Makers of air conditioners, heat pumps and refrigeration plant need a three-pole contactor to switch the compressor motor inside their control panels. The thermostat circuit closes it. When that voltage goes, it must open by itself, whichever way up it is mounted. It starts the motor several times an hour and may stay closed for days.

Electricians wire the power side with bare stranded copper and a screwdriver, then add small control wires at the supply, load and coil terminals. Some customers fit a signalling switch later. The panel encloses the contactor and provides the fuses and overload protection.

This is a cheap product, bought largely on price, and 50,000 are needed a year. The maker is a mid-sized switchgear firm. It has pressing, machining, plastics moulding, winding, joining and assembly, and buys in castings, extrusions, sintered parts, springs, fasteners, electronics and plating.

| Need | Target or limit |
|---|---|
| Load, each pole | 90 A motor, 120 A resistive, up to 600 V |
| Coil supply | 208 to 240 V, 60 Hz; must close at 177 V when hot |
| Coil heat while closed | 10 W at most |
| Air in the panel | -40 to 65 °C |
| Size | 100 wide, 150 long, 125 mm high at most |
| Mass | 1.5 kg at most |
| Panel holes, M5 screws | 73.7 x 117.3 mm, or 63.5 x 125.4 mm |
| Power conductors | 14 AWG to 1/0 AWG (9.5 mm round), tightened to 5.65 N m |
| Control wires | 6.35 x 0.81 mm push-on tabs to IEC 61210 |
| Air between bare parts of neighbouring poles | 9.5 mm at least |

# The design

**What the contacts ask of the magnet**

The power path comes first, because it sets the force and travel that the magnet must supply. I want two breaks in each pole: a copper bridge that lands on two fixed tips. The alternative is one hinged contact fed by a flexible braid. For the same 8 mm of total gap it needs an 8 mm opening plus wear travel, about 10 mm of stroke. Two gaps of 4 mm plus 2 mm of overtravel need 6 mm, and a magnet's pull falls steeply with distance. The bridge also does away with three braids.

The contact springs are 0.8 mm stainless wire, 8 mm outside. They give 9.5 N as the tips touch and 12.5 N after the overtravel, about 6 N a tip. The tips are silver tin oxide, 9 mm across and 1.6 mm thick.

I hold at least 20 mm² of copper all along the pole. The strap is 10.2 x 3.04 mm, and its 3.5 mm screw hole leaves 6.7 x 3.04 = 20.4 mm². The bridge's waist has 9.2 x 2.28 = 21 mm². At 120 A the worst section carries 5.9 A/mm².

Two return springs give 5.3 N each when open and 7.8 N when closed. The moving parts weigh about 2.7 N, so both together, about 10.6 N, open the contactor in any position. The magnet must therefore beat about 42 N as the tips touch and hold 53 N when closed.

**Six millimetres of pull from 10 watts**

A DC coil would be silent. But pulling 10.6 N across 6 mm takes about 1,600 ampere-turns, and in this winding's copper that is some 60 W, all the time. It would need a circuit to cut the current back, in hot air and in a cheap product. An AC coil limits itself, because its inductance rises as the magnet closes. I take AC and accept shading rings.

The magnet is a pair of E stacks, 74 mm long and 22 mm thick, with a 20 mm centre leg. With 1,700 turns, 240 V gives 240 / (4.44 x 60 x 1,700 x 0.00044 m²) = 1.2 T in that leg, but beside the yoke's 3.1 mm rivet holes it is 1.2 x 10 / 6.9 = 1.7 T, close to saturation. The current and heat this adds must be worked out, or the yoke deepened. The sheets are 0.5 mm electrical steel M400-50A, to keep iron loss out of the coil. The core's centre leg is 0.2 mm short, so that remanence can't hold the armature. Each outer core pole has a brass ring staked into it, which keeps some pull while the main flux passes zero.

The magnet can't stand beside the poles: its 52 mm coil and a 78 mm body make 130 mm, against 100 allowed. At the end of the 96 mm body it would reach 148 mm and cover the mounting screws. So it goes underneath, and the armature drives the contacts straight up and down.

One carrier holds all three bridges. A flat steel leaf through the armature pulls it down. Its towers slide in the upper housing and its cheeks in the lower one, with 0.2 to 0.35 mm of play at the tightest. The armature's legs have 1.1 mm round them in the coil, so the guides touch first.

A 6 mm silicone pad, squeezed by 1.2 mm, presses the core up against the bobbin and takes the closing blow. The bobbin's feet end 0.2 mm above the plate, so the coil hardly follows. A 4 mm silicone buffer between carrier and armature takes the opening blow.

**Arcs, and which plastic sees them**

The upper housing and carrier are melamine, a thermoset that doesn't track under arcing. It can't flex, so neither part has snap hooks. The lower housing and cover are glass-filled PBT, which moulds faster. But the cover faces the arcs: if it tracks in the 600 V test, it must be melamine too. A plated steel chute surrounds each break, to draw the arc off the tips and cool it.

Barriers 5.3 mm thick at the root part the poles, and the cover's lips straddle them. From a chute over the barrier to the next chute is about 22 mm. The strap screws come from beneath, so their heads stay out of the arcs.

**Clamping a thick cable on a plastic body**

A screw at 5.65 N m in an M12 thread pulls about 5.65 / (0.2 x 0.012) = 2,350 N. A saddle screwed into the housing would put that into plastic. I use a box lug round the strap instead: the screw pushes the wire onto the strap while the lug pulls up beneath it, and the force closes inside metal. The lugs are sawn from an aluminium extrusion and tinned.

Each strap's outer end is bent down and carries a brass double tab on one rivet. The coil has its own two terminals, each with a screw and one tab, on a glass-filled PET panel in the near wall. If panel and bobbin were one moulding, the panel would stand in front of the winding space. So I wind first and weld the panel on ultrasonically.

**Making and assembling 50,000**

This volume pays for moulds and dies. The plate, chutes, leaf, tabs and coil terminals come from progressive dies. Straps and bridges are blanked from copper strip, and the straps are then bent, drilled and tapped. Moulded walls are mostly 2 to 3 mm with 0.6° of draft. The 4.4 million laminations are stamped, stacked to gauge and riveted, and the poles are ground in the stack. Tips, rivets, standard screws and winding wire are bought; the M12 lug screws are cold headed to my drawing.

Most of the build goes in from beneath:

1. Straps with their lugs slide into the upper housing and are screwed down.
2. The carrier with its armature follows.
3. Bridges, seats and contact springs enter the carrier's windows, and the chutes are pressed in from above.
4. The lower housing goes on, then the return springs, coil with panel, core and pad.
5. The mounting plate closes the bottom. The cover goes on last.

Guides on the cover and a head on the carrier leave a place for a signalling switch.

**Check against the brief**

*Load:* the copper is sized for 120 A, but how hot tips and terminals get, closed for days in 65 °C air, must be worked out and tested. Making and breaking 90 A at 600 V, and tip life, are to be tested.

*Closing at 177 V, hot:* to be tested. I estimate 47 N against 42 N, or against 45 N when it hangs upside down, which is thin: friction and spring tolerance can use it up. The coil needs fewer turns or the springs less force, with yoke, heat and tips worked out again.

*Coil heat:* about 7.5 W by estimate, inside 10 W, but without what the yoke adds near saturation; to be tested.

*Air at -40 to 65 °C:* to be tested. I expect the magnet to reach 125 to 130 °C at 240 V in 65 °C air, and about 148 °C at 264 V. A nylon bobbin, good for 130 °C, would be right at its limit at 240 V and 18 °C past it at 264 V, and as the nylon aged the coil could break down and burn. So the bobbin, and the panel welded to it, are a glass-filled PET rated for 155 °C, which leaves only about 7 °C at 264 V. Before release the heat test must run at 264 V and also cover the carrier and lower housing.

*Opening in any position:* met on force, 10.6 N against 2.7 N. Drop-out voltage is to be tested.

*Size:* met, 89 x 135 x 113.6 mm against 100 x 150 x 125. *Mass:* met, 1.35 kg against 1.5.

*Panel holes:* the slots fit both patterns. Access is met at 73.7 x 117.3 mm, 5.6 mm from the tabs, and missed at 63.5 x 125.4 mm, where the outer tabs stand about 1.3 mm from the screw's axis. A straight driver won't pass; that pattern needs hexagon heads and a spanner, if the buyer agrees, or else the outer tabs must move.

*Conductors:* met for size. A 9.5 mm round conductor enters the 10.6 mm opening, and the screw reaches the strap for the thinnest. The lug narrows to 8.9 mm in its top third, so a wide, flattened bundle may not enter. Pull-out is to be tested.

*Control tabs:* met, two on each power terminal and one on each coil terminal.

*Air between poles:* met, 13.5 mm at the closest, between the strap ends.

*Signalling switch:* a place is provided; the switch is still to be designed. *Volume:* the processes suit it. *Cost:* not costed.

Three more points stay open. Inrush is high, about 400 VA at 240 V by estimate, and the buyer has yet to say whether the control transformer stands it. Quiet holding depends on poles ground to close within 0.02 mm; at 0.04 mm I expect hum at low voltage, so the grinding must be proved. And the lug has only 1.2 mm of metal beside its thread and 1.7 mm under the strap; both must be worked out for 2,350 N, and thickened if they yield.

design.py (build123d, millimetres) builds the pieces and their assembly, and ends with product, the parts list, where each made piece names the folder of its shop programs. Its other words: bodies: what moves as one, the first standing still; joins: how the copies of a body hold; joints: a tree, each at 0 in the pose drawn; stops: copies that meet at the end of a range; followers: pushed along until they touch; springs: their two ends; cables: drawn only; order: each copy with the way it comes from, and how far; show: about six seconds of the product at work; stands: false if it is held, hung or bolted down; mounted: what a wall, door or bench holds; comes_out: pulls right out; part_of: the larger machine; in_place: wound, tied or threaded where it sits; yearly: how many are made in a year; spec: the ratings, loads, sizes and flows of such a product. Part 1 of 2:

FILE: design.py
"""Three-pole definite purpose contactor, 90 A, with a 208/240 V coil."""
from math import cos, radians, sin, tan

from build123d import *


# Body
WIDTH, LENGTH, CORNER, WALL = 77.8, 96, 1.2, 3
BASE, SEAM, LEDGE, TOP = 8, 60.7, 71.2, 105.2  # heights of the plate's top, the seam, the bay floors and the barriers
PITCH = 26.7
POLES, BARRIERS = (-PITCH, 0, PITCH), (-PITCH / 2, PITCH / 2)
DRAFT, PLAY = 0.6, 0.2
GAP, OVERTRAVEL = 4, 2
STROKE = GAP + OVERTRAVEL

# Screws and rivets
SCREW_D, SHORT_SCREW, LONG_SCREW = 3.5, 13, 19
PILOT_D, CLEAR_D, BOSS_D = 3.1, 3.9, 8
TERMINAL_SCREW_D, TERMINAL_SCREW_PITCH, TERMINAL_SCREW_L, HEAD_D = 3.5, 0.6, 6, 6.6
RIVET_D, RIVET_HOLE = 3, 3.1

# Mounting plate
PLATE_T, PLATE_R, PLATE_W, PLATE_L, NECK_W = 1.52, 2, 89, 135, 76.8
JOGGLE_Y, JOGGLE_ANGLE = 50.3, 65
SLOT_W, SLOT_OUTER, SLOT_INNER, NOTCH_Y = 6.4, (73.7 / 2, 117.3 / 2), (63.5 / 2, 62.7), 54.2
PLATE_SCREW = (27, 29.5)

# Magnet
LAMINATION_T, LAMINATIONS = 0.5, 44
STACK, STACK_TOLERANCE = LAMINATION_T * LAMINATIONS, 0.25  # each stack is gauged to this height, with more sheets or fewer
CENTRE_LEG, COIL_WINDOW, OUTER_LEG, YOKE = 20, 16, 11, 10
MAGNET_L = CENTRE_LEG + 2 * (COIL_WINDOW + OUTER_LEG)
CORE_Z, CORE_H, ARMATURE_H, RESIDUAL_GAP = 10, 23.5, 19.5, 0.2
STACK_RIVETS = (-31, -17, 17, 31)
RING_T, RING_BAR, RING_SINK, SHADED, STAKE_SPREAD = 1.9, 1.8, 2.9, 6.6, 0.3
STAKED_T = RING_T * RING_BAR / (RING_BAR + 2 * STAKE_SPREAD)
PAD_T, PAD_W, PAD_L, PAD_SQUEEZE = 6, 12, 24, 1.2
POCKET_W, POCKET_L, POCKET_R, POCKET_H = PAD_W + PLAY, PAD_L + PLAY, 2, BASE + PAD_T - PAD_SQUEEZE - CORE_Z
BUFFER_T, BUFFER_W, BUFFER_HOLE, BUFFER_SQUEEZE = 4, 13, 5, 0.5
ARMATURE_TOP = CORE_Z + CORE_H + STROKE + ARMATURE_H

# Coil
BOBBIN_Z, BOBBIN_H, BOBBIN_WALL = CORE_Z + YOKE, 21.5, 1.2
SWING = 1.1  # room round the armature's legs, which is more than the play of the carrier's guides
FLANGE_W, FLANGE_L, FLANGE_T, WING_W, WING_T = 52, CENTRE_LEG + 2 * (COIL_WINDOW - SWING), 1.6, 64, 2.2
BORE_W, BORE_L, WINDING_BUILD = STACK + PLAY + 2 * SWING, CENTRE_LEG + 2 * SWING, 11.5
SEAT_BORE_W, SEAT_BORE_L, SEAT_BORE_H = STACK + 1, CENTRE_LEG + 0.5, 10  # where the bore centres the core
STRUT_X, STRUT_W, TONGUE_W, TONGUE_T, TONGUE_L = 17, 8, 6, 2, 5
WELD_SHEAR, WELD_L, WELD_RAMP, FLASH_TRAP = 0.25, 2, 30, 1  # shear joint round each tongue: interference a side, depth, entry angle, room for the melt
LEAD_SLOT_W, LEAD_SLOT, POST_Y, POST_D, POST_H = 1.2, ((13.6, -12.5), (24, -26)), -30, 2.4, 4
BOBBIN_TOP = BOBBIN_Z + BOBBIN_H

# Lower housing and coil panel
DECK, DECK_T = 49, 2.5
HOUSING_SCREW, JOINT_Z = (29.5, 38.5), 56.5
PANEL_FACE, PANEL_W, PANEL_SHOULDER, PANEL_TOP = -47.7, 63, 43.3, 48
PANEL_BACK, RIM_W, RIM_T = PANEL_FACE + WALL, WIDTH - 2 * WALL - 0.6, 2
GUARD_T, GUARD_BOTTOM, GUARD_NOSE = 2.6, 32.8, -63

# Blades of the 6.35 x 0.81 quick-connect standard, IEC 61210
BLADE_W, BRASS_T, BLADE_L, DETENT_D, DETENT_AT = 6.35, 0.81, 7.8, 1.7, 4.3
BEVEL_L, BEVEL_ANGLE = 0.9, 10
TAB_W, TAB_H, TAB_Z, BLADE_RISE = 9.1, 9, 67.6, 1

# Coil terminals
TERMINAL_X, TERMINAL_W, TERMINAL_TOP, TERMINAL_SEAT = 16.3, 8, 45, 37.5
TERMINAL_WEB, TERMINAL_NOSE, COIL_SCREW_Y = -54, -63, -59
ARM_W, ARM_Z, ARM_REACH = 4.2, 40.8, 6.5
GRIP_LINES, GRIP_PITCH, GRIP_L, GRIP_W, GRIP_H = 6, 1, 7, 0.5, 0.15
SHELF_X, SHELF_W = 4, 3.4
TAIL_W, TAIL_Y, TAIL_TOP, TAIL_HOLE_D, TAIL_HOLE_Z = 4, PANEL_BACK + RIM_T + BRASS_T, 48.5, 1.2, 47
KEY_W, KEY_L = 1, 6
COLLAR_D, COLLAR_H = TERMINAL_SCREW_D + BRASS_T, 1

# Lugs and straps
LUG_Y, LUG_Z, LUG_L, LUG_H = -38.6, LEDGE + PLAY, 15.2, 20.4
LUG_W, LUG_HEAD_W, LUG_OPENING, LUG_THROAT, LUG_FLOOR, LUG_ROOF = 15.5, 14.4, 10.6, 8.9, 1.7, 2.8
LUG_SCREW_D, LUG_PITCH, LUG_POINT, LUG_SLOT_W, LUG_SLOT_H, LUG_SINK_D = 12, 1.5, 2, 1.8, 2.5, 12.8
LUG_SCREW_L = 15.4
STRAP_T, STRAP_W, STRAP_END_W, STRAP_FACE, STRAP_BOTTOM = 3.04, 10.2, 13.2, -52, 62.4
STRAP_R, STRAP_SHOULDER = 2.5, -48  # the least radius that this strip takes
STRAP_SCREW_Y, STRAP_TAIL, STRAP_SCREW_GRIP = -23.5, -10, 2.6  # the screw stands over two diameters from the edge of its bed
SERRATIONS, SERRATION_PITCH, SERRATION_L, SERRATION_W, SERRATION_H = 10, 1.2, 7.6, 0.7, 0.3
STRAP_SCREWS = [(x, y) for x in POLES for y in (STRAP_SCREW_Y, -STRAP_SCREW_Y)]
STRAP_Z = LUG_Z + LUG_FLOOR
STRAP_TOP = STRAP_Z + STRAP_T
LUG_OPEN = 360 * (TOP - STRAP_TOP - LUG_SCREW_L) / LUG_PITCH  # degrees, until the screw meets the cover

# Contacts
TIP_D, TIP_T, TIP_Y = 9, 1.6, 15.5
BRIDGE_T, BRIDGE_W, BRIDGE_L, WAIST_W, WAIST_L = 2.28, 12, 42, 9.2, 15.8
SEAT_T, SEAT_L, SEAT_HOLE, SEAT_COLLAR = 0.76, 20, 5, 1.3
CHUTE_T, CHUTE_W, CHUTE_L, CHUTE_H, CHUTE_Y, CHUTE_Z = 0.91, 17.2, 12.6, 18, -23.9, 79
VENT_W, VENT_L, VENTS = 2, 8, (4.5, 9, 13.5)
BARB_H, BARB_L, BARBS = 0.65, 2.4, (2.5, 15.5)
BRIDGE_Z = STRAP_TOP + 2 * TIP_T + GAP
SPRING_Z = BRIDGE_Z + BRIDGE_T + SEAT_T

# Upper housing
FLOOR, SIDE_T, BARRIER_T, BARRIER_Y, BARRIER_KNEE = 68.5, 3.3, 5.3, 51, 98.3
COVER_SCREW_Y, SKIRT_Y, SKIRT_T = 40, 30.8, 2.2
LIP_T, LIP_H = 1.2, 4.5

# Carrier
TOWER_W, TOWER_L, TOWER_TOP, HEAD_W, HEAD_TOP = 17, 15, 107.9, 8.6, 112.7
BAR_T, ROOF, CHEEK_T, CHEEK_H, TOWER_PLAY = 3.3, 101.5, 3, 9, 0.35
BAR_Z, CHEEK_X, BUFFER_SEAT = FLOOR - BAR_T, STACK / 2 + 0.5, ARMATURE_TOP + BUFFER_T - BUFFER_SQUEEZE
LEAF_T, LEAF_W, LEAF_R, LEAF_PLAY, HOOK_SLOPE, HOOK_L = 0.76, 10, 3.2, 0.15, 15, 2.2
LEAF_SLOT_H, LEAF_WINDOW_H, LEAF_TOP, LEAF_SPAN = 2, 3, ARMATURE_TOP - 4, CHEEK_X + CHEEK_T + 0.6
LEAF_REST = LEAF_TOP - LEAF_T

# Springs: wire, outside diameter, fitted length
RETURN_SPRING = (0.7, 9, BAR_Z - BOBBIN_TOP)
CONTACT_SPRING = (0.8, 8, ROOF - SPRING_Z)

# Cover
COVER_W, COVER_L, COVER_T, COVER_END_T, COVER_STEP = 80.4, 90.6, 3.1, 2.5, 33.3
SCALLOP_R, SCALLOP_Y, WINDOW_W, WINDOW_L = 8, 42.3, 19.4, 16  # the scallops pass a screwdriver with an 8 blade
COVER_BOSS_D, COVER_BOSS_TOP, COVER_SEAT, GUIDE_TOP = 10.6, 109.7, 106.5, 113.6
COVER_SCREWS = [(-PITCH / 2, -COVER_SCREW_Y), (PITCH / 2, COVER_SCREW_Y)]

ON_END = (Align.CENTER, Align.CENTER, Align.MIN)
ON_EDGE = (Align.CENTER, Align.MIN)


def up(z):
    return Plane.XY.offset(z)


def down(z):
    return Plane((0, 0, z), x_dir=(-1, 0, 0), z_dir=(0, 0, -1))


def front(y):
    return Plane.XZ.offset(-y)


def back(y):
    return Plane((0, y, 0), x_dir=(-1, 0, 0), z_dir=(0, 1, 0))


def lean(height):
    """How far a drafted wall leans over this height."""
    return height * tan(radians(DRAFT))


def extrude_drafted(plan, depth, mode=Mode.ADD, angle=DRAFT):
    """Extrudes the sketch with draft: it narrows away from its plane."""
    plane = plan.workplanes[0]
    prisms = extrude(amount=depth, mode=Mode.PRIVATE).solids()
    add([prism.draft(prism.faces().sort_by(Axis(plane.origin, plane.z_dir))[1:-1], plane, angle) for prism in prisms], mode=mode)


def four(x, y):
    return [(sx * x, sy * y) for sy in (-1, 1) for sx in (-1, 1)]


def mirror_x(corners):
    """The right half of an outline, closed by its mirror image."""
    return corners + [(-x, y, *r) for x, y, *r in corners[::-1] if x]


def mirror_y(corners):
    return corners + [(x, -y, *r) for x, y, *r in corners[::-1] if y]


def outline(corners):
    """A face from corners (x, y), or (x, y, radius) where they are rounded."""
    with BuildSketch() as face:
        Polygon(*[corner[:2] for corner in corners], align=None)
        for x, y, *radius in corners:
            if radius:
                fillet(face.vertices().sort_by_distance((x, y, 0))[0], radius[0])
    return face.sketch


def bent(path, thickness, radius):
    """The section of a sheet along its middle line, bent at this inside radius."""
    with BuildSketch() as face:
        with BuildLine():
            FilletPolyline(*path, radius=radius + thickness / 2)
        trace(line_width=thickness)
    return face.sketch


def blade(root, middle):
    """The corners of a quick-connect blade that runs along +x from its root."""
    tip, low, high = root + BLADE_L, middle - BLADE_W / 2, middle + BLADE_W / 2
    return [(root, low), (tip - 1, low, 0.5), (tip, low + 0.8, 0.5), (tip, high - 0.8, 0.5), (tip - 1, high, 0.5), (root, high)]


def blade_bevels():
    """What is coined off both faces of a blade that runs along +y and ends at the origin."""
    with BuildSketch() as bevels:
        Polygon((BRASS_T / 2, 0), (BRASS_T / 2 - BEVEL_L * tan(radians(BEVEL_ANGLE)), 0), (BRASS_T / 2, -BEVEL_L), align=None)
        mirror(about=Plane.YZ)
    return bevels.sketch


def grooves(y, z, count, pitch, length, width, depth):
    """V-grooves along x, which are coined into a wire seat about this y and z."""
    with BuildPart() as row:
        with BuildSketch(Plane.YZ):
            with Locations((y, z)), GridLocations(pitch, 0, count, 1):
                Polygon((0, -depth), (width / 2, 0), (-width / 2, 0), align=None)
        extrude(amount=length / 2, both=True)
    return row.part


def plate_quarter(stretch=0):
    """A quarter of the plate's outline; stretch moves the flange out, for the flat."""
    shoulder, end = JOGGLE_Y + 1 + stretch, PLATE_L / 2 + stretch
    return [(NECK_W / 2, shoulder, 0.8), (PLATE_W / 2, shoulder, 4.5), (PLATE_W / 2, end, 4.5),
            (SLOT_W / 2, end, 2.5), (SLOT_W / 2, NOTCH_Y + stretch, SLOT_W / 2 - 0.1)]


JOGGLE_FOOT = JOGGLE_Y - (PLATE_R + PLATE_T / 2) * tan(radians(JOGGLE_ANGLE / 2))
JOGGLE_HEAD = JOGGLE_FOOT - (BASE - PLATE_T) / tan(radians(JOGGLE_ANGLE))


def make_mounting_plate():
    low, high = PLATE_T / 2, BASE - PLATE_T / 2
    half = [(PLATE_L / 2 + 1, low), (JOGGLE_FOOT, low), (JOGGLE_HEAD, high)]
    with BuildPart() as plate:
        with BuildSketch(Plane.YZ):
            add(bent(mirror_x(half), PLATE_T, PLATE_R))
        extrude(amount=PLATE_W, both=True)
        with BuildSketch():
            add(outline(mirror_y(mirror_x(plate_quarter()))))  # the far flange repeats the near one
            for outer, inner in zip(four(*SLOT_OUTER), four(*SLOT_INNER)):
                SlotArc(Edge.make_line(outer, inner), SLOT_W, mode=Mode.SUBTRACT)
            with Locations(four(*PLATE_SCREW)):
                Circle(CLEAR_D / 2, mode=Mode.SUBTRACT)
        extrude(amount=BASE, mode=Mode.INTERSECT)
        # Embossed pocket, whose slopes centre the pad
        for z, mode in ((BASE - PLATE_T, Mode.ADD), (BASE, Mode.SUBTRACT)):
            with BuildSketch(down(z)) as plan:
                RectangleRounded(POCKET_W + 2 * POCKET_H, POCKET_L + 2 * POCKET_H, POCKET_R + POCKET_H)
            extrude_drafted(plan, POCKET_H, mode, angle=45)
    return plate.part


def panel_outline(gap):
    """The stepped edge of the coil panel or, with a gap, of its window."""
    side, step, crown = PANEL_W / 2 + gap, TERMINAL_X + TERMINAL_W / 2 + gap, TERMINAL_X - TERMINAL_W / 2 - 0.3 + gap
    shoulder, bed = PANEL_SHOULDER + gap, TERMINAL_TOP + gap if gap else TERMINAL_TOP - BRASS_T
    return outline(mirror_x([(side + lean(10), BASE), (side - lean(shoulder - BASE - 10), shoulder, 1.3 + gap), (step + lean(2), shoulder),
                             (step, bed), (crown, bed), (crown - lean(4), PANEL_TOP + gap, 1 + gap)]))


def make_lower_housing():
    rim, wall_x = SEAM - PLAY, WIDTH / 2 - WALL
    with BuildPart() as housing:
        with BuildSketch(down(rim)) as plan:
            RectangleRounded(WIDTH, LENGTH, CORNER + 0.6)
        extrude_drafted(plan, rim - BASE)
        # Rooms above and below the deck
        with BuildSketch(down(rim)) as plan:
            RectangleRounded(WIDTH - 2 * WALL, LENGTH - 2 * WALL, CORNER)
        extrude_drafted(plan, rim - DECK - DECK_T, Mode.SUBTRACT)
        with BuildSketch(up(BASE)) as plan:
            RectangleRounded(WIDTH - 2 * WALL + 0.7, LENGTH - 2 * WALL + 0.7, CORNER)
        extrude_drafted(plan, DECK - BASE, Mode.SUBTRACT)
        with BuildSketch(front(PANEL_BACK)):
            add(panel_outline(0.3))
        extrude(amount=2 * WALL, mode=Mode.SUBTRACT)
        # Opening for armature, cheeks and return springs
        with BuildSketch(up(DECK)) as cross:
            Rectangle(STACK + 7, MAGNET_L + 4)
            Rectangle(2 * PITCH + 12, TOWER_L + 3)
            fillet(cross.vertices(), 1.5)
        extrude(amount=DECK_T, mode=Mode.SUBTRACT)
        # Corner guides in which the carrier's cheeks run
        x, y = CHEEK_X + CHEEK_T + 0.3, TOWER_L / 2 + 0.3
        guide = [(CHEEK_X + 0.8, y), (x, y), (x, LEAF_W / 2 + 0.8), (x + WALL, LEAF_W / 2 + 0.8), (x + WALL, y + WALL), (CHEEK_X + 0.8, y + WALL)]
        with BuildSketch(up(DECK + DECK_T)) as plan:
            add(outline(guide))
            mirror(about=Plane.YZ)
            mirror(about=Plane.XZ)
        extrude_drafted(plan, JOINT_Z - DECK - DECK_T)
        extrude(plan.sketch, -DECK_T)
        # Columns for the plate screws, their ties, and ribs behind the panel
        with BuildSketch(down(DECK)) as plan:
            with Locations(four(*PLATE_SCREW)):
                Circle(BOSS_D / 2 + lean(DECK - BASE))
            with Locations(four(wall_x - 3, PLATE_SCREW[1])):
                Rectangle(9, 2.2)
            with Locations([(s * (wall_x - 0.5), PANEL_BACK + RIM_T + PLAY + 1.2) for s in (-1, 1)]):
                Rectangle(4, 2.4)
        extrude_drafted(plan, DECK - BASE)
        # Ribs that hold the bobbin down and centre it
        with BuildSketch(down(DECK)) as plan:
            with Locations(four(wall_x - 9, 14)):
                Rectangle(20, 2.2)
        extrude_drafted(plan, DECK - BOBBIN_TOP)
        with BuildSketch(down(BOBBIN_TOP)) as plan:
            with Locations(four(WING_W / 2 + PLAY + 2.3, 14)):
                Rectangle(4.6, 1.8)
        extrude_drafted(plan, 5)
        # Seats for the upper housing, and screw holes
        with BuildSketch(up(DECK + DECK_T)) as plan:
            with Locations(four(*HOUSING_SCREW)):
                Circle(BOSS_D / 2)
        extrude_drafted(plan, JOINT_Z - DECK - DECK_T)
        with Locations(up(JOINT_Z)), Locations(four(*HOUSING_SCREW)):
            Hole(CLEAR_D / 2, JOINT_Z - DECK)
        with BuildSketch(down(DECK + DECK_T)) as plan:
            with Locations(four(*PLATE_SCREW)):
                Circle(2.4)
        extrude_drafted(plan, DECK + DECK_T - BASE - SHORT_SCREW, Mode.SUBTRACT)
        with BuildSketch(up(BASE)) as plan:
            with Locations(four(*PLATE_SCREW)):
                Circle(PILOT_D / 2)
        extrude_drafted(plan, SHORT_SCREW, Mode.SUBTRACT)
    return housing.part

def make_upper_housing():
    width, length, inside = WIDTH + 2 * lean(FLOOR - SEAM), LENGTH + 2 * lean(FLOOR - SEAM), WIDTH - 2 * SIDE_T + 0.2
    lip_w, lip_l = WIDTH - 2 * (WALL + PLAY), LENGTH - 2 * (WALL + PLAY)
    chute_back, skirt_back, under_lips = -CHUTE_Y - lean(CHUTE_Z - LEDGE), SKIRT_Y - SKIRT_T + lean(TOP - LEDGE) - PLAY, TOP - LIP_H - 0.3
    # Ribs across the walls of each pole: y, thickness, opening left between them, top
    ribs = [(SKIRT_Y + 1.4, 3, LUG_W + 0.6, TOP),  # in front of the cover's skirt
            ((chute_back + skirt_back) / 2, skirt_back - chute_back, BRIDGE_W + 1.2, under_lips),  # backs the chute, and the skirt when a cable tilts the lug
            (TOWER_L / 2 + 1.7, 3.6, BRIDGE_W + 1.2, under_lips),  # guides the tower and takes the chute's barbs
            (TIP_Y + 1.5, 3, CHUTE_W - 2 * lean(CHUTE_Z - LEDGE), under_lips),  # wedges the chute's legs
            (TIP_Y + 1.5, 6, STRAP_W + 2 * PLAY, STRAP_TOP),  # keys the strap
            (TIP_Y + 1.5, 5, CHUTE_W - 2 * CHUTE_T - 0.8, CHUTE_Z)]  # holds the chute clear of the strap
    with BuildPart() as housing:
        for plane, height in ((up(FLOOR), TOP - FLOOR), (down(FLOOR), FLOOR - SEAM)):
            with BuildSketch(plane) as plan:
                RectangleRounded(width, length, CORNER - 0.4)
            extrude_drafted(plan, height)
        with BuildSketch(down(TOP)) as plan:
            Rectangle(inside + 2 * lean(TOP - LEDGE), 2 * LENGTH)
        extrude_drafted(plan, TOP - LEDGE, Mode.SUBTRACT)
        with Locations([(0, s * length / 2, TOP) for s in (-1, 1)]):
            Box(2 * WIDTH, 2.6, 2.6, rotation=(45, 0, 0), mode=Mode.SUBTRACT)
        # Barriers with their bevelled noses
        for plane, height in ((up(FLOOR), TOP - FLOOR), (down(FLOOR), FLOOR - SEAM)):
            with BuildSketch(plane) as plan:
                with Locations([(x, 0) for x in BARRIERS]):
                    Rectangle(BARRIER_T, 2 * BARRIER_Y)
            extrude_drafted(plan, height)
        with BuildSketch(Plane.YZ):
            add(outline(mirror_x([(LENGTH / 2 + 0.4, SEAM), (BARRIER_Y, FLOOR), (BARRIER_Y - lean(BARRIER_KNEE - FLOOR), BARRIER_KNEE), (BARRIER_Y - 1.8, TOP - 1.3),
                                  (BARRIER_Y - 3.2, TOP)])))
        extrude(amount=WIDTH, both=True, mode=Mode.INTERSECT)
        with BuildSketch(up(LEDGE)) as plan:
            with Locations(four(PITCH / 2, COVER_SCREW_Y)):
                Circle(BOSS_D / 2 + lean(TOP - LEDGE))
        extrude_drafted(plan, TOP - LEDGE)
        with Locations(up(TOP)), Locations(four((WIDTH - SIDE_T) / 2, COVER_L / 2)):  # ejector marks
            Hole(0.8, 0.2)
        for y, thickness, opening, top in ribs:
            with BuildSketch(up(LEDGE)) as plan:
                with Locations(four(PITCH / 2, y) + four(1.5 * PITCH, y)):
                    Rectangle(PITCH - opening, thickness)
                Rectangle(inside + SIDE_T, LENGTH, mode=Mode.INTERSECT)
            extrude_drafted(plan, top - LEDGE)
        # Bed of the straps
        with BuildSketch(up(LEDGE)) as plan:
            Rectangle(inside + SIDE_T, 2 * (-LUG_Y - LUG_L / 2 - PLAY))
        extrude_drafted(plan, STRAP_Z - LEDGE)
        # Register lip, hollow underside and bosses
        with BuildSketch(down(SEAM)) as plan:
            RectangleRounded(lip_w, lip_l, CORNER)
        extrude_drafted(plan, 2.5, angle=3)
        with BuildSketch(up(SEAM - 2.5)) as plan:
            RectangleRounded(lip_w - 3.2, lip_l - 3.2, 1)
        extrude_drafted(plan, FLOOR - SEAM + 2.5, Mode.SUBTRACT)
        with BuildSketch(up(SEAM - 2.5)) as plan:
            Rectangle(lip_w + 0.6, TOWER_L + 3)
        extrude_drafted(plan, FLOOR - SEAM + 2.5, Mode.SUBTRACT)
        with BuildSketch(down(FLOOR)) as plan:
            with Locations(four(*HOUSING_SCREW)):
                Circle(BOSS_D / 2)
        extrude_drafted(plan, FLOOR - JOINT_Z)
        # The strap screws come from beneath, which keeps their heads out of the arcs
        with Locations(down(FLOOR)), Locations(STRAP_SCREWS):
            CounterBoreHole(CLEAR_D / 2, BOSS_D / 2, STRAP_Z - STRAP_SCREW_GRIP - FLOOR, STRAP_Z - FLOOR)
        # Ways of the towers, and reliefs for the tab rivets
        with BuildSketch(down(TOP)) as plan:
            with Locations([(x, 0) for x in POLES]):
                Rectangle(TOWER_W + 2 * (TOWER_PLAY + lean(TOP - FLOOR)), TOWER_L + 2 * (PLAY + lean(TOP - FLOOR)))
        extrude_drafted(plan, TOP - FLOOR, Mode.SUBTRACT)
        for plane, height in ((up(SEAM), FLOOR - SEAM), (down(LEDGE), LEDGE - FLOOR)):
            with BuildSketch(plane) as plan:
                with Locations([(x, s * LENGTH / 2) for x in POLES for s in (-1, 1)]):
                    Rectangle(6.5 + 2 * lean(height), 2.4 + 2 * lean(height))
            extrude_drafted(plan, height, Mode.SUBTRACT)
        for plane, places, depth in ((down(TOP), [(-x, y) for x, y in COVER_SCREWS], SHORT_SCREW),
                                     (up(JOINT_Z), four(*HOUSING_SCREW), DECK + LONG_SCREW + 0.8 - JOINT_Z)):
            with BuildSketch(plane) as plan:
                with Locations(places):
                    Circle(PILOT_D / 2)
            extrude_drafted(plan, depth, Mode.SUBTRACT)
    return housing.part


def make_arc_cover():
    face = TOP + COVER_T
    guide = [(2.4, 7.4), (2.4, 6.2), (5.7, 6.2), (5.7, -6.2), (4.8, -6.2), (4.8, -8.2), (9.4, -8.2), (9.4, -6.2), (7.3, -6.2), (7.3, 6.2), (9.4, 6.2), (9.4, 8.8)]
    with BuildPart() as cover:
        with BuildSketch(up(TOP)) as plan:
            Rectangle(COVER_W, COVER_L)
            with Locations([(x, s * (SCALLOP_Y + SCALLOP_R)) for x in POLES for s in (-1, 1)]):
                SlotCenterToCenter(2 * SCALLOP_R, 2 * SCALLOP_R, rotation=90, mode=Mode.SUBTRACT)
            fillet([v for v in plan.vertices() if abs(v.Y) > COVER_L / 2 - 0.1], 1.2)
        extrude(amount=COVER_END_T)
        fillet(cover.edges().group_by(Axis.Z)[-1], 0.8)
        with BuildSketch(up(TOP)):
            Rectangle(COVER_W, 2 * COVER_STEP)
        extrude(amount=COVER_T)
        fillet(cover.edges().group_by(Axis.Z)[-1].filter_by(Axis.Y), 0.8)
        # Guides for an auxiliary switch, with a ramp at each side
        with BuildSketch(up(face)) as plan:
            add(outline(mirror_x(guide)))
        extrude_drafted(plan, GUIDE_TOP - face)
        with BuildSketch(front(-4.4)):
            Polygon((7, face), (10, face), (9, face + 3), (7, face + 3), align=None)
            mirror(about=Plane.YZ)
        extrude(amount=1.9)
        with BuildSketch(down(face)) as plan:
            with Locations((-PITCH, 0), (PITCH, 0)):
                RectangleRounded(WINDOW_W, WINDOW_L, 0.5)
            RectangleRounded(HEAD_W + 2.2, 11.6, 0.5)
        extrude_drafted(plan, COVER_T, Mode.SUBTRACT)
        with Locations(up(TOP + COVER_END_T - 0.8)), Locations(COVER_SCREWS):
            Cone(COVER_BOSS_D / 2, COVER_BOSS_D / 2 - 0.5, COVER_BOSS_TOP - TOP - COVER_END_T + 0.8, align=ON_END)
        fillet([e for e in cover.edges().filter_by_position(Axis.Z, COVER_BOSS_TOP - 0.01, COVER_BOSS_TOP + 0.01) if e.length > 20], 0.5)
        with BuildSketch(down(COVER_BOSS_TOP)) as plan:
            with Locations([(-x, y) for x, y in COVER_SCREWS]):
                Circle(3.5)
        extrude_drafted(plan, COVER_BOSS_TOP - COVER_SEAT, Mode.SUBTRACT)
        with Locations(up(COVER_SEAT)), Locations(COVER_SCREWS):
            Hole(CLEAR_D / 2, COVER_T)
        # Skirts that close the bays behind the lugs
        skirt = SKIRT_Y - SKIRT_T / 2
        with BuildSketch(down(TOP)) as plan:
            with Locations([(x, y) for x in POLES for y in (-skirt, skirt)]):
                RectangleRounded(TOWER_W + 1.2, SKIRT_T, 0.5)
        extrude_drafted(plan, TOP - STRAP_TOP - 1)
        # Lips that straddle both barriers and close round the towers
        groove = BARRIER_T - 2 * lean(TOP - FLOOR) + 2 * PLAY
        with BuildSketch(down(TOP)) as plan:
            with Locations([(0, s * y) for s in (-1, 1) for y in ((WINDOW_L + LIP_T) / 2, skirt)]):
                Rectangle(2 * PITCH + TOWER_W + 1, LIP_T)
            with Locations([(x, 0) for x in BARRIERS]):
                Rectangle(groove + 2 * LIP_T, 2 * skirt + LIP_T)
                Rectangle(groove, COVER_L, mode=Mode.SUBTRACT)
        extrude_drafted(plan, LIP_H)
    return cover.part


def make_carrier():
    inner, outer, cheek, foot = PITCH - TOWER_W / 2, PITCH + TOWER_W / 2, CHEEK_X + CHEEK_T, ARMATURE_TOP - CHEEK_H
    profile = [(CHEEK_X, BUFFER_SEAT, 0.8), (CHEEK_X, foot), (cheek, foot), (cheek, BAR_Z, 1), (outer, BAR_Z, 1.5), (outer, TOWER_TOP),
               (inner, TOWER_TOP), (inner, FLOOR), (TOWER_W / 2, FLOOR), (TOWER_W / 2, ROOF + WALL)]
    narrow, wide, step = WAIST_W / 2 + 0.3, BRIDGE_W / 2 + 0.3, SPRING_Z + OVERTRAVEL + 0.6
    window = [(narrow, BRIDGE_Z - lean(TOWER_L / 2)), (narrow, step), (wide, step + 1), (wide, ROOF + lean(TOWER_L / 2), 0.8)]
    with BuildPart() as carrier:
        with BuildSketch(Plane.XZ) as plan:
            add(outline(mirror_x(profile)))
        extrude_drafted(plan, TOWER_L / 2)
        # Bridge windows: the ears of a bridge pass above and are kept below
        with BuildSketch(back(-TOWER_L / 2)) as plan:
            with Locations([(x, 0) for x in POLES]):
                add(outline(mirror_x(window)))
        extrude_drafted(plan, TOWER_L / 2, Mode.SUBTRACT)
        # Pockets that keep the walls even
        with BuildSketch(back(-TOWER_L / 2)) as plan:
            with Locations([(x, FLOOR - 0.5) for x in POLES]):
                RectangleRounded(2 * wide, BRIDGE_Z - FLOOR - 2, 1, align=ON_EDGE)
            with Locations((-PITCH, ROOF + 2.2), (PITCH, ROOF + 2.2)):
                RectangleRounded(2 * wide, 2.2, 0.8, align=ON_EDGE)
        extrude_drafted(plan, TOWER_L / 2 - 1, Mode.SUBTRACT)
        # Coupling head for an auxiliary switch
        with BuildSketch(Plane.XZ):
            with Locations((0, ROOF + 2)):
                Rectangle(HEAD_W, HEAD_TOP - ROOF - 2, align=ON_EDGE)
            with Locations((0, HEAD_TOP - 1.9)):
                RectangleRounded(HEAD_W - 2, 1.9, 0.7, mode=Mode.SUBTRACT)
            with Locations((0, HEAD_TOP)):
                Rectangle(4.6, 3, mode=Mode.SUBTRACT)
            # Pegs of the buffer and the springs
            with Locations((0, BUFFER_SEAT)):
                RectangleRounded(BUFFER_HOLE - 1.1, 3.6, 0.8)
            with Locations([(x, ROOF - 1) for x in POLES]):
                RectangleRounded(5.2, 3.2, 0.8)
            with Locations((-PITCH, BAR_Z - 1.5), (PITCH, BAR_Z - 1.5)):
                RectangleRounded(6.6, 5, 1)
        extrude(amount=1.5)
        mirror(about=Plane.XZ)
        with Locations((0, 0, LEAF_REST)):  # windows for the retainer
            Box(2 * cheek + 1, LEAF_W + 2 * LEAF_PLAY, LEAF_WINDOW_H, align=ON_END, mode=Mode.SUBTRACT)
    return carrier.part


def bobbin_tube():
    half_w, half_l = BORE_W / 2 + BOBBIN_WALL, BORE_L / 2 + BOBBIN_WALL
    return outline(mirror_x(mirror_y([(half_w, -half_l, 1.5), (half_w + lean(half_l), 0)])))


def make_bobbin():
    crown, neck, reach = lean(FLANGE_L / 2), BOBBIN_H - WING_T - lean(FLANGE_L / 2), TONGUE_L - PANEL_BACK
    with BuildPart() as bobbin:
        with BuildSketch(Plane.YZ):
            Polygon((FLANGE_L / 2, BOBBIN_H), (-reach, BOBBIN_H), (-reach, neck + lean(reach)), (0, neck), (FLANGE_L / 2, BOBBIN_H - WING_T), align=None)
        extrude(amount=WING_W / 2, both=True)
        # The top flange carries the panel on two struts; a slot at each side lets a lead out clear of the layers
        with BuildSketch():
            RectangleRounded(WING_W, FLANGE_L, 2)
            with Locations((STRUT_X, PANEL_BACK)):
                Rectangle(STRUT_W, -PANEL_BACK - FLANGE_L / 2, align=ON_EDGE)
                RectangleRounded(TONGUE_W, 2 * TONGUE_L, 0.8)
            mirror(about=Plane.YZ)
            for s in (-1, 1):
                SlotArc(Edge.make_line(*[(s * x, y) for x, y in LEAD_SLOT]), LEAD_SLOT_W, mode=Mode.SUBTRACT)
        extrude(amount=BOBBIN_H, mode=Mode.INTERSECT)
        with BuildSketch():
            add(bobbin_tube())
        extrude(amount=BOBBIN_H)
        with BuildSketch(Plane.YZ):
            add(outline(mirror_x([(FLANGE_L / 2, 0), (FLANGE_L / 2, FLANGE_T), (0, FLANGE_T + crown)])))
        extrude(amount=FLANGE_W / 2, both=True)
        fillet(bobbin.edges().filter_by(Axis.Z).group_by(Axis.Z)[0], 2)
        for plane, width, length, height in ((up(0), SEAT_BORE_W, SEAT_BORE_L, SEAT_BORE_H), (down(BOBBIN_H), BORE_W, BORE_L, BOBBIN_H - SEAT_BORE_H)):
            with BuildSketch(plane) as plan:
                RectangleRounded(width + 2 * lean(height), length + 2 * lean(height), 0.4 + lean(height))
            extrude_drafted(plan, height, Mode.SUBTRACT)
        chamfer(bobbin.faces().sort_by(Axis.Z)[0].inner_wires()[0].edges(), 0.5)
        # Feet, which keep the coil from following the core into its pad
        with BuildSketch(down(0)) as plan:
            with Locations((-STRUT_X, 0), (STRUT_X, 0)):
                Rectangle(FLANGE_T, FLANGE_L - 12)
        extrude_drafted(plan, BOBBIN_Z - BASE - PLAY)
        # Posts on which the leads are tied off, and pegs of the return springs
        with Locations((-STRUT_X, POST_Y, BOBBIN_H), (STRUT_X, POST_Y, BOBBIN_H)):
            Cone(POST_D / 2, POST_D / 2 - 0.1, POST_H, align=ON_END)
        with Locations((-PITCH, 0, BOBBIN_H), (PITCH, 0, BOBBIN_H)):
            Cone(3.6, 3.3, 4, align=ON_END)
            Cone(1.8, 2, 4, align=ON_END, mode=Mode.SUBTRACT)
    return bobbin.part


def make_winding():  # 1700 turns of 0.28 wire with grade 2 enamel, 64 ohms: 33 layers take 10.9, under a tape wrap
    crown = lean(FLANGE_L / 2)
    with BuildPart() as winding:
        with BuildSketch(up(FLANGE_T + crown)):
            RectangleRounded(BORE_W + 2 * (BOBBIN_WALL + WINDING_BUILD), BORE_L + 2 * (BOBBIN_WALL + WINDING_BUILD), WINDING_BUILD + 1.5)
            add(bobbin_tube(), mode=Mode.SUBTRACT)
        extrude(amount=BOBBIN_H - FLANGE_T - WING_T - 2 * crown)
    return winding.part


def e_outline(height, pole, centre_short=0):
    """An E with its back on y = 0; pole runs up the outside of an outer leg and onto its face."""
    window = CENTRE_LEG / 2 + COIL_WINDOW
    return mirror_x([(MAGNET_L / 2, 0, 2), *pole, (window, height, 0.3), (window, YOKE, 0.3),
                     (CENTRE_LEG / 2, YOKE, 0.3), (CENTRE_LEG / 2, height - centre_short, 0.5)])


def shaded_pole():
    """An undercut ledge and an undercut slot, into which the two bars of a shading ring are staked."""
    floor, half = CORE_H - RING_SINK, RING_BAR / 2 + 0.1
    side = [(half, CORE_H, 0.3), (half, floor + STAKED_T + 0.2), (RING_BAR / 2 + STAKE_SPREAD, floor + STAKED_T), (RING_BAR / 2 + STAKE_SPREAD, floor)]
    outer, inner = ([(middle + x, *rest) for x, *rest in mirror_x(side)] for middle in (MAGNET_L / 2 + half, MAGNET_L / 2 - SHADED - half))
    return [(MAGNET_L / 2, floor - 6, 1), (outer[3][0], floor - 2, 1), *outer[3:], *inner]


CORE_OUTLINE = e_outline(CORE_H, shaded_pole(), RESIDUAL_GAP)
ARMATURE_OUTLINE = e_outline(ARMATURE_H, [(MAGNET_L / 2, ARMATURE_H, 0.3)])
LEAF_SLOT = mirror_x([(LEAF_W / 2 + LEAF_PLAY, ARMATURE_TOP - LEAF_TOP + rise, LEAF_PLAY) for rise in (0, LEAF_SLOT_H)])


def make_core_lamination():
    with BuildPart() as lamination:
        with BuildSketch():
            add(outline(CORE_OUTLINE))
            with Locations([(x, YOKE / 2) for x in STACK_RIVETS]):
                Circle(RIVET_HOLE / 2, mode=Mode.SUBTRACT)
        extrude(amount=LAMINATION_T)
    return lamination.part


def make_armature_lamination():
    with BuildPart() as lamination:
        with BuildSketch():
            add(outline(ARMATURE_OUTLINE))
            add(outline(LEAF_SLOT), mode=Mode.SUBTRACT)
            with Locations([(x, YOKE / 2) for x in STACK_RIVETS]):
                Circle(RIVET_HOLE / 2, mode=Mode.SUBTRACT)
        extrude(amount=LAMINATION_T)
    return lamination.part


RING_OUTLINE = mirror_y(mirror_x([(STACK / 2 + 0.6 + RING_BAR, SHADED / 2 + 0.1 + RING_BAR, 1.5)]))
RING_OPENING = mirror_y(mirror_x([(STACK / 2 + 0.6, SHADED / 2 + 0.1, 0.6)]))


def make_shading_ring(staked=True):
    with BuildPart() as ring:
        with BuildSketch():
            add(outline(RING_OUTLINE))
            add(outline(RING_OPENING), mode=Mode.SUBTRACT)
        extrude(amount=RING_T)
        if staked:
            with GridLocations(0, SHADED + 0.2 + RING_BAR, 1, 2):
                Box(STACK, 2 * RING_BAR, RING_T, align=ON_END, mode=Mode.SUBTRACT)
                Box(STACK, RING_BAR + 2 * STAKE_SPREAD, STAKED_T, align=ON_END)
    return ring.part


PAD_OUTLINE = mirror_y(mirror_x([(PAD_W / 2, PAD_L / 2, 2)]))


def make_core_pad():  # 40 Shore A: it presses the core up against the bobbin and takes the closing blow
    with BuildPart() as pad:
        with BuildSketch():
            add(outline(PAD_OUTLINE))
        extrude(amount=PAD_T)
    return pad.part


BUFFER_OUTLINE = mirror_y(mirror_x([(BUFFER_W / 2, BUFFER_W / 2, 2)]))


def make_armature_buffer():  # a damping grade of 40 Shore A, 25% rebound: it keeps the armature down on its retainer and takes the opening blow
    with BuildPart() as buffer:
        with BuildSketch():
            add(outline(BUFFER_OUTLINE))
            Circle(BUFFER_HOLE / 2, mode=Mode.SUBTRACT)
        extrude(amount=BUFFER_T)
    return buffer.part


def make_retainer():  # a flat leaf, loaded in shear; its hooks pass the cheeks while the armature is pressed into the buffer
    end = (LEAF_SPAN + HOOK_L * cos(radians(HOOK_SLOPE)), -HOOK_L * sin(radians(HOOK_SLOPE)))
    with BuildPart() as leaf:
        with BuildSketch(Plane.XZ):
            add(bent(mirror_x([end, (LEAF_SPAN, 0)]), LEAF_T, LEAF_R))
        extrude(amount=LEAF_W / 2, both=True)
    return leaf.part


def waisted(length, end_width, end_radius):
    """A bar that is notched on both sides for the walls of a tower."""
    return mirror_y(mirror_x([(WAIST_W / 2, WAIST_L / 2, 0.8), (BRIDGE_W / 2, WAIST_L / 2, 0.5), (end_width / 2, length / 2, end_radius)]))


BRIDGE_OUTLINE, SEAT_OUTLINE = waisted(BRIDGE_L, TIP_D + 1, 4), waisted(SEAT_L, BRIDGE_W, 1)


def make_bridge():
    with BuildPart() as bridge:
        with BuildSketch():
            add(outline(BRIDGE_OUTLINE))
        extrude(amount=BRIDGE_T)
    return bridge.part


def make_spring_seat():
    with BuildPart() as seat:
        with BuildSketch():
            add(outline(SEAT_OUTLINE))
        extrude(amount=SEAT_T)
        Cylinder((SEAT_HOLE + SEAT_T) / 2, SEAT_T + SEAT_COLLAR, align=ON_END)
        Hole(SEAT_HOLE / 2)
    return seat.part


def make_contact_tip():
    with BuildPart() as tip:
        Cylinder(TIP_D / 2, TIP_T, align=ON_END)
        fillet(tip.edges().sort_by(Axis.Z)[-1], 0.6)
    return tip.part


def chute_edge(end):
    """The free edge of a chute's leg, with the barbs that bite into a rib of the housing; it is the same either way up."""
    barbs = [(end + out, z + along) for z in BARBS for out, along in ((0, -BARB_L / 2), (BARB_H, 0), (0, BARB_L / 2))]
    return [(end, 0, 1), *barbs, (end, CHUTE_H, 1)]


def make_arc_chute():
    leg = (CHUTE_W - CHUTE_T) / 2
    with BuildPart() as chute:
        with BuildSketch():
            add(bent(mirror_x([(leg, CHUTE_L + 2 * BARB_H), (leg, CHUTE_T / 2)]), CHUTE_T, CHUTE_T))
        extrude(amount=CHUTE_H)
        with BuildSketch(Plane.YZ):
            add(outline([(0, 0), *chute_edge(CHUTE_L), (0, CHUTE_H)]))
        extrude(amount=CHUTE_W, both=True, mode=Mode.INTERSECT)
        with BuildSketch(Plane.XZ):
            with Locations([(0, z) for z in VENTS]):
                SlotOverall(VENT_L, VENT_W)
        extrude(amount=-CHUTE_T, mode=Mode.SUBTRACT)
    return chute.part


def serrations():
    return grooves(LUG_Y - STRAP_SCREW_Y, STRAP_T, SERRATIONS, SERRATION_PITCH, SERRATION_L, SERRATION_W, SERRATION_H)

def make_strap():
    """Its origin is under the screw hole."""
    face, bottom, tail = STRAP_FACE - STRAP_SCREW_Y, STRAP_BOTTOM - STRAP_Z, STRAP_TAIL - STRAP_SCREW_Y
    with BuildPart() as strap:
        with BuildSketch(Plane.YZ):
            add(bent([(tail, STRAP_T / 2), (face + STRAP_T / 2, STRAP_T / 2), (face + STRAP_T / 2, bottom)], STRAP_T, STRAP_R))
        extrude(amount=STRAP_END_W / 2, both=True)
        # The neck passes through the lug; its shoulders stand in the bend
        with Locations([(s * (STRAP_W + STRAP_END_W) / 2, STRAP_SHOULDER - STRAP_SCREW_Y) for s in (-1, 1)]):
            Box(STRAP_END_W, 60, 60, align=(Align.CENTER, Align.MIN, Align.CENTER), mode=Mode.SUBTRACT)
        fillet(strap.edges().filter_by(Axis.Y).group_by(Axis.Z)[0], 2.2)
        fillet(strap.edges().filter_by(Axis.Z).group_by(Axis.Y)[-1], 2)
        add(serrations(), mode=Mode.SUBTRACT)
        Hole(TERMINAL_SCREW_D / 2)  # tapped
        with Locations(Plane((0, face, TAB_Z - STRAP_Z), z_dir=(0, -1, 0))):
            Hole(RIVET_HOLE / 2, STRAP_T)
    return strap.part


def lug_side(wide, narrow, bottom, top, radius):
    return mirror_x([(wide / 2, bottom, radius), (wide / 2, 10, 10), (narrow / 2, 15, 10), (narrow / 2, top, radius)])


LUG_OUTLINE = lug_side(LUG_W, LUG_HEAD_W, 0, LUG_H, 1.2)
LUG_WINDOW = lug_side(LUG_OPENING, LUG_THROAT, LUG_FLOOR, LUG_H - LUG_ROOF, 0.4)
LUG_THREAD_L = LUG_H - LUG_FLOOR - STRAP_T


def make_lug():
    with BuildPart() as lug:
        with BuildSketch(Plane.XZ):
            add(outline(LUG_OUTLINE))
            add(outline(LUG_WINDOW), mode=Mode.SUBTRACT)
        extrude(amount=LUG_L / 2, both=True)
        with Locations((0, 0, LUG_H)):
            CounterSinkHole(LUG_SCREW_D / 2, LUG_SINK_D / 2, LUG_THREAD_L, 90)
    return lug.part


def make_lug_screw():
    r = LUG_SCREW_D / 2
    with BuildPart() as screw:
        with BuildSketch(Plane.XZ):
            Polygon((0, 0), (r - LUG_POINT, 0), (r, LUG_POINT), (r, LUG_SCREW_L - 1), (r - 1, LUG_SCREW_L), (0, LUG_SCREW_L), align=None)
        revolve()
        with Locations((0, 0, LUG_SCREW_L)):
            Box(2 * LUG_SCREW_D, LUG_SLOT_W, 2 * LUG_SLOT_H, mode=Mode.SUBTRACT)
    return screw.part


BLADE_ROOT = 2 * BRASS_T + 0.1


def make_quick_connect():
    """It lies on z = 0 round its rivet hole, with the blades up."""
    leg = (TAB_W - BRASS_T) / 2
    with BuildPart() as tab:
        with BuildSketch(Plane.XZ):
            add(bent(mirror_x([(leg, BLADE_ROOT + BLADE_L + 1), (leg, BRASS_T / 2)]), BRASS_T, BRASS_T))
        extrude(amount=TAB_H, both=True)
        with BuildSketch(Plane((0, 0, 0), x_dir=(0, 0, 1), z_dir=(-1, 0, 0))):
            add(outline([(0, -TAB_H / 2), (BLADE_ROOT, -TAB_H / 2), *blade(BLADE_ROOT, BLADE_RISE), (BLADE_ROOT, TAB_H / 2), (0, TAB_H / 2)]))
            with Locations((BLADE_ROOT + BLADE_L - DETENT_AT, BLADE_RISE)):
                Circle(DETENT_D / 2, mode=Mode.SUBTRACT)
        extrude(amount=TAB_W, both=True, mode=Mode.INTERSECT)
        with BuildSketch(Plane.XZ):
            with Locations((-leg, BLADE_ROOT + BLADE_L), (leg, BLADE_ROOT + BLADE_L)):
                add(blade_bevels())
        extrude(amount=TAB_H, both=True, mode=Mode.SUBTRACT)
        Hole(RIVET_HOLE / 2)
    return tab.part


def make_coil_panel():
    edge, bed, shelf = TERMINAL_X - TERMINAL_W / 2 - PLAY, TERMINAL_TOP - BRASS_T, TERMINAL_SEAT - BRASS_T
    web, side = TERMINAL_WEB + BRASS_T, TERMINAL_X + ARM_REACH
    with BuildPart() as panel:
        with BuildSketch(front(PANEL_BACK)):
            add(panel_outline(0))
        extrude(amount=WALL)
        # Rim that slides behind the housing's wall
        with BuildSketch(back(PANEL_BACK)):
            with Locations((0, BASE)):
                Rectangle(RIM_W, DECK - PLAY - BASE, align=ON_EDGE)
                Rectangle(PANEL_W - 4, PANEL_SHOULDER - BASE - 1.5, align=ON_EDGE, mode=Mode.SUBTRACT)
        extrude(amount=RIM_T)
        split(bisect_by=up(BASE + PLAY))
        # Beds, shelves and guard ribs of the terminals
        with BuildSketch(front(PANEL_FACE)) as plan:
            add(outline([(edge - 1, GUARD_BOTTOM + 0.4), (side, GUARD_BOTTOM + 0.4), (side, PANEL_SHOULDER - 0.2), (edge - 1, PANEL_SHOULDER - 0.2)]))
            mirror(about=Plane.YZ)
        extrude_drafted(plan, PANEL_FACE - web - 0.1)
        with BuildSketch(front(PANEL_FACE)) as plan:
            with Locations([(s * TERMINAL_X + x, GUARD_BOTTOM + 0.2) for s in (-1, 1) for x in (-SHELF_X, SHELF_X)]):
                RectangleRounded(SHELF_W, shelf - GUARD_BOTTOM - 0.1, 0.5, align=ON_EDGE)
        extrude_drafted(plan, PANEL_FACE - GUARD_NOSE - 0.3)
        # Webs that brace the shelves, between which a terminal's collar takes its screw's torque
        with BuildSketch(front(PANEL_FACE)) as plan:
            with Locations([(s * TERMINAL_X, shelf - 3) for s in (-1, 1)]):
                Rectangle(2 * SHELF_X, 2.5, align=ON_EDGE)
        extrude_drafted(plan, PANEL_FACE - COIL_SCREW_Y - COLLAR_D / 2 - 2 * PLAY)
        with BuildSketch(front(PANEL_FACE)) as plan:
            with Locations([(s * (edge - GUARD_T / 2 - 0.15), GUARD_BOTTOM) for s in (-1, 1)]):
                RectangleRounded(GUARD_T + 0.3, TERMINAL_TOP - GUARD_BOTTOM, 0.5, align=ON_EDGE)
        extrude_drafted(plan, PANEL_FACE - GUARD_NOSE)
        with BuildSketch(up(GUARD_BOTTOM + 0.5)):  # blends at the roots of the guards
            root = edge - GUARD_T - 0.3
            add(outline([(root - 1.2, PANEL_FACE), (root, PANEL_FACE, 1), (root + 0.02, PANEL_FACE - 1.2), (root + 1, PANEL_FACE - 1.2), (root + 1, PANEL_FACE + 1), (root - 1.2, PANEL_FACE + 1)]))
            mirror(about=Plane.YZ)
        extrude(amount=TERMINAL_TOP - GUARD_BOTTOM - 1)
        with BuildSketch(Plane.YZ):
            Polygon((web, TERMINAL_TOP), (GUARD_NOSE, TERMINAL_TOP - 2.8), (GUARD_NOSE, TERMINAL_TOP), align=None)
        extrude(amount=PANEL_W, both=True, mode=Mode.SUBTRACT)
        with Locations(front(GUARD_NOSE)), Locations([(s * (edge - GUARD_T / 2 - 0.15), GUARD_BOTTOM + z) for s in (-1, 1) for z in (1.5, 7.5)]):
            Hole(0.7, 0.3)
        with Locations(front(GUARD_NOSE + 0.3)), Locations([(s * (TERMINAL_X + SHELF_X), GUARD_BOTTOM + 1.7) for s in (-1, 1)]):
            Hole(0.7, 0.3)
        # Grooves that hold the terminals' seats down by their keys
        with BuildSketch(back(GUARD_NOSE)) as plan:
            with Locations([(s * (edge - KEY_W / 2), shelf - PLAY) for s in (-1, 1)]):
                Rectangle(KEY_W + 2 * PLAY, BRASS_T + 2 * PLAY, align=ON_EDGE)
        extrude_drafted(plan, KEY_L + 2, Mode.SUBTRACT)
        # Sockets for the bobbin's tongues: a lead-in, a ramp that starts the melt, and the shear joint with its flash trap
        lead_in = TONGUE_L - WELD_L
        for start, gap, depth, angle in ((0, PLAY / 2, lead_in, DRAFT), (lead_in, PLAY / 2 - lean(lead_in), WELD_L / 2, WELD_RAMP),
                                         (lead_in, -WELD_SHEAR, WELD_L + FLASH_TRAP, DRAFT)):
            with BuildSketch(front(PANEL_BACK - start)) as plan:
                with Locations([(s * STRUT_X, BOBBIN_TOP - TONGUE_T / 2) for s in (-1, 1)]):
                    Rectangle(TONGUE_W + 2 * gap, TONGUE_T + 2 * gap)
            extrude_drafted(plan, depth, Mode.SUBTRACT, angle)
        # Pockets behind the beds, and slots for the tails
        with BuildSketch(front(PANEL_BACK)) as plan:
            with Locations([(s * TERMINAL_X, GUARD_BOTTOM + 2.4) for s in (-1, 1)]):
                RectangleRounded(TERMINAL_W + 1, 2.6, 1, align=ON_EDGE)
        extrude_drafted(plan, PANEL_BACK - web - 2, Mode.SUBTRACT)
        with BuildSketch(back(PANEL_BACK)):
            with Locations([(s * TERMINAL_X, bed) for s in (-1, 1)]):
                Rectangle(TAIL_W + 2 * PLAY, BRASS_T + PLAY, align=ON_EDGE)
        extrude(amount=RIM_T, mode=Mode.SUBTRACT)
    return panel.part


def grip_lines():
    """The lines on a coil terminal's seat, which stop short of its thread."""
    with BuildPart() as lines:
        add(grooves(COIL_SCREW_Y, TERMINAL_SEAT, GRIP_LINES, GRIP_PITCH, GRIP_L, GRIP_W, GRIP_H))
        with Locations((0, COIL_SCREW_Y, TERMINAL_SEAT)):
            Cylinder(COLLAR_D / 2, BRASS_T, mode=Mode.SUBTRACT)
    return lines.part


def make_coil_terminal_right():
    """Its origin is on the floor under its middle line."""
    top, web, seat = TERMINAL_TOP - BRASS_T / 2, TERMINAL_WEB + BRASS_T / 2, TERMINAL_SEAT - BRASS_T / 2
    root, arm = TERMINAL_WEB + BRASS_T - BLADE_ROOT, ARM_REACH - BRASS_T / 2
    with BuildPart() as terminal:
        # Solder tail, bent up behind the panel's rim to lock the terminal in
        with BuildSketch(Plane.YZ):
            add(bent([(PANEL_BACK, top), (TAIL_Y, top), (TAIL_Y, TAIL_TOP)], BRASS_T, BRASS_T))
        extrude(amount=TAIL_W / 2, both=True)
        fillet(terminal.edges().filter_by(Axis.Y).group_by(Axis.Z)[-1], 1)
        with Locations(back(TAIL_Y + BRASS_T / 2)), Locations((0, TAIL_HOLE_Z)):
            Hole(TAIL_HOLE_D / 2, BRASS_T)
        with BuildSketch(Plane.YZ):
            add(bent([(PANEL_BACK, top), (web, top), (web, seat), (TERMINAL_NOSE, seat)], BRASS_T, BRASS_T))
        extrude(amount=TERMINAL_W / 2, both=True)
        with BuildSketch(up(ARM_Z)):
            add(bent([(0, web), (arm, web), (arm, root)], BRASS_T, BRASS_T))
        extrude(amount=ARM_W / 2, both=True)
        with BuildSketch(Plane((ARM_REACH, 0, 0), x_dir=(0, -1, 0), z_dir=(-1, 0, 0))):
            add(outline(blade(-root, ARM_Z)))
            with Locations((BLADE_L - DETENT_AT - root, ARM_Z)):
                Circle(DETENT_D / 2, mode=Mode.SUBTRACT)
        extrude(amount=BRASS_T)
        with BuildSketch(up(ARM_Z)):
            with Locations((arm, root - BLADE_L)):
                add(blade_bevels(), rotation=180)
        extrude(amount=BLADE_W, both=True, mode=Mode.SUBTRACT)
        add(grip_lines(), mode=Mode.SUBTRACT)
        # Key that runs in the guard's groove, and collar tapped with three threads
        with Locations((-(TERMINAL_W + KEY_W) / 2, COIL_SCREW_Y, seat)):
            Box(KEY_W, KEY_L, BRASS_T)
        with Locations((0, COIL_SCREW_Y, TERMINAL_SEAT - BRASS_T - COLLAR_H)):
            Cylinder(COLLAR_D / 2, COLLAR_H, align=ON_END)
            Hole(TERMINAL_SCREW_D / 2, 3)
    return terminal.part


def make_coil_terminal_left():
    return mirror(make_coil_terminal_right(), Plane.YZ)


def make_spring(wire, outside, length):
    with BuildPart() as spring:
        Cylinder(outside / 2, length, align=ON_END)
        Hole(outside / 2 - wire)
    return spring.part


def make_return_spring():
    return make_spring(*RETURN_SPRING)


def make_contact_spring():
    return make_spring(*CONTACT_SPRING)


def make_pan_screw(d, length, head_d, head_h, point):
    with BuildPart() as screw:
        with BuildSketch(Plane.XZ):
            add(outline([(0, -length), (d / 2 - point / 2, -length), (d / 2, point - length), (d / 2, 0), (head_d / 2, 0), (head_d / 2, head_h, head_h * 0.55), (0, head_h)]))
        revolve()
        with Locations((0, 0, head_h - 2)), PolarLocations(0, 2, angular_range=180):  # cross recess
            Wedge(1.6, 2, 0.9, -1.2, 0, 2.8, 0.9, rotation=(90, 0, 0), align=(Align.CENTER, Align.MIN, Align.CENTER), mode=Mode.SUBTRACT)
    return screw.part


def make_tapping_screw(length):
    return make_pan_screw(SCREW_D, length, HEAD_D, 2.9, 2.8)


def make_terminal_screw():
    return make_pan_screw(TERMINAL_SCREW_D, TERMINAL_SCREW_L, HEAD_D, 2.6, 0.5)


def make_rivet(grip):
    with BuildPart() as rivet:
        with BuildSketch(Plane.XZ):
            with BuildLine():
                Polyline((2.65, 0), (RIVET_D / 2, 0), (RIVET_D / 2, -grip), (2.65, -grip))
                TangentArc((0, 1.8), (2.65, 0), tangent=(1, 0))
                TangentArc((0, -grip - 1.8), (2.65, -grip), tangent=(1, 0))
                Line((0, 1.8), (0, -grip - 1.8))
            make_face()
        revolve()
    return rivet.part


if __name__ == "__main__":
    ends = [Rot(0, 0, turn) * Pos(x, 0, 0) for turn in (0, 180) for x in POLES]  # the far terminals repeat the near ones
    outward, across, flipped = Rot(90, 0, 0), Rot(0, 90, 0), Rot(180, 0, 0)
    upright, hanging = Location(Plane.YZ), Location(Plane.YZ) * Rot(0, 0, 180)
    sheets = [i * LAMINATION_T - STACK / 2 for i in range(LAMINATIONS)]
    core_lamination, armature_lamination, ring = make_core_lamination(), make_armature_lamination(), make_shading_ring()
    strap, lug, lug_screw, quick_connect, chute = make_strap(), make_lug(), make_lug_screw(), make_quick_connect(), make_arc_chute()
    bridge, seat, tip, contact_spring, return_spring = make_bridge(), make_spring_seat(), make_contact_tip(), make_contact_spring(), make_return_spring()
    short_screw, long_screw, terminal_screw = make_tapping_screw(SHORT_SCREW), make_tapping_screw(LONG_SCREW), make_terminal_screw()
    stack_rivet, tab_rivet = make_rivet(STACK), make_rivet(STRAP_T + BRASS_T)
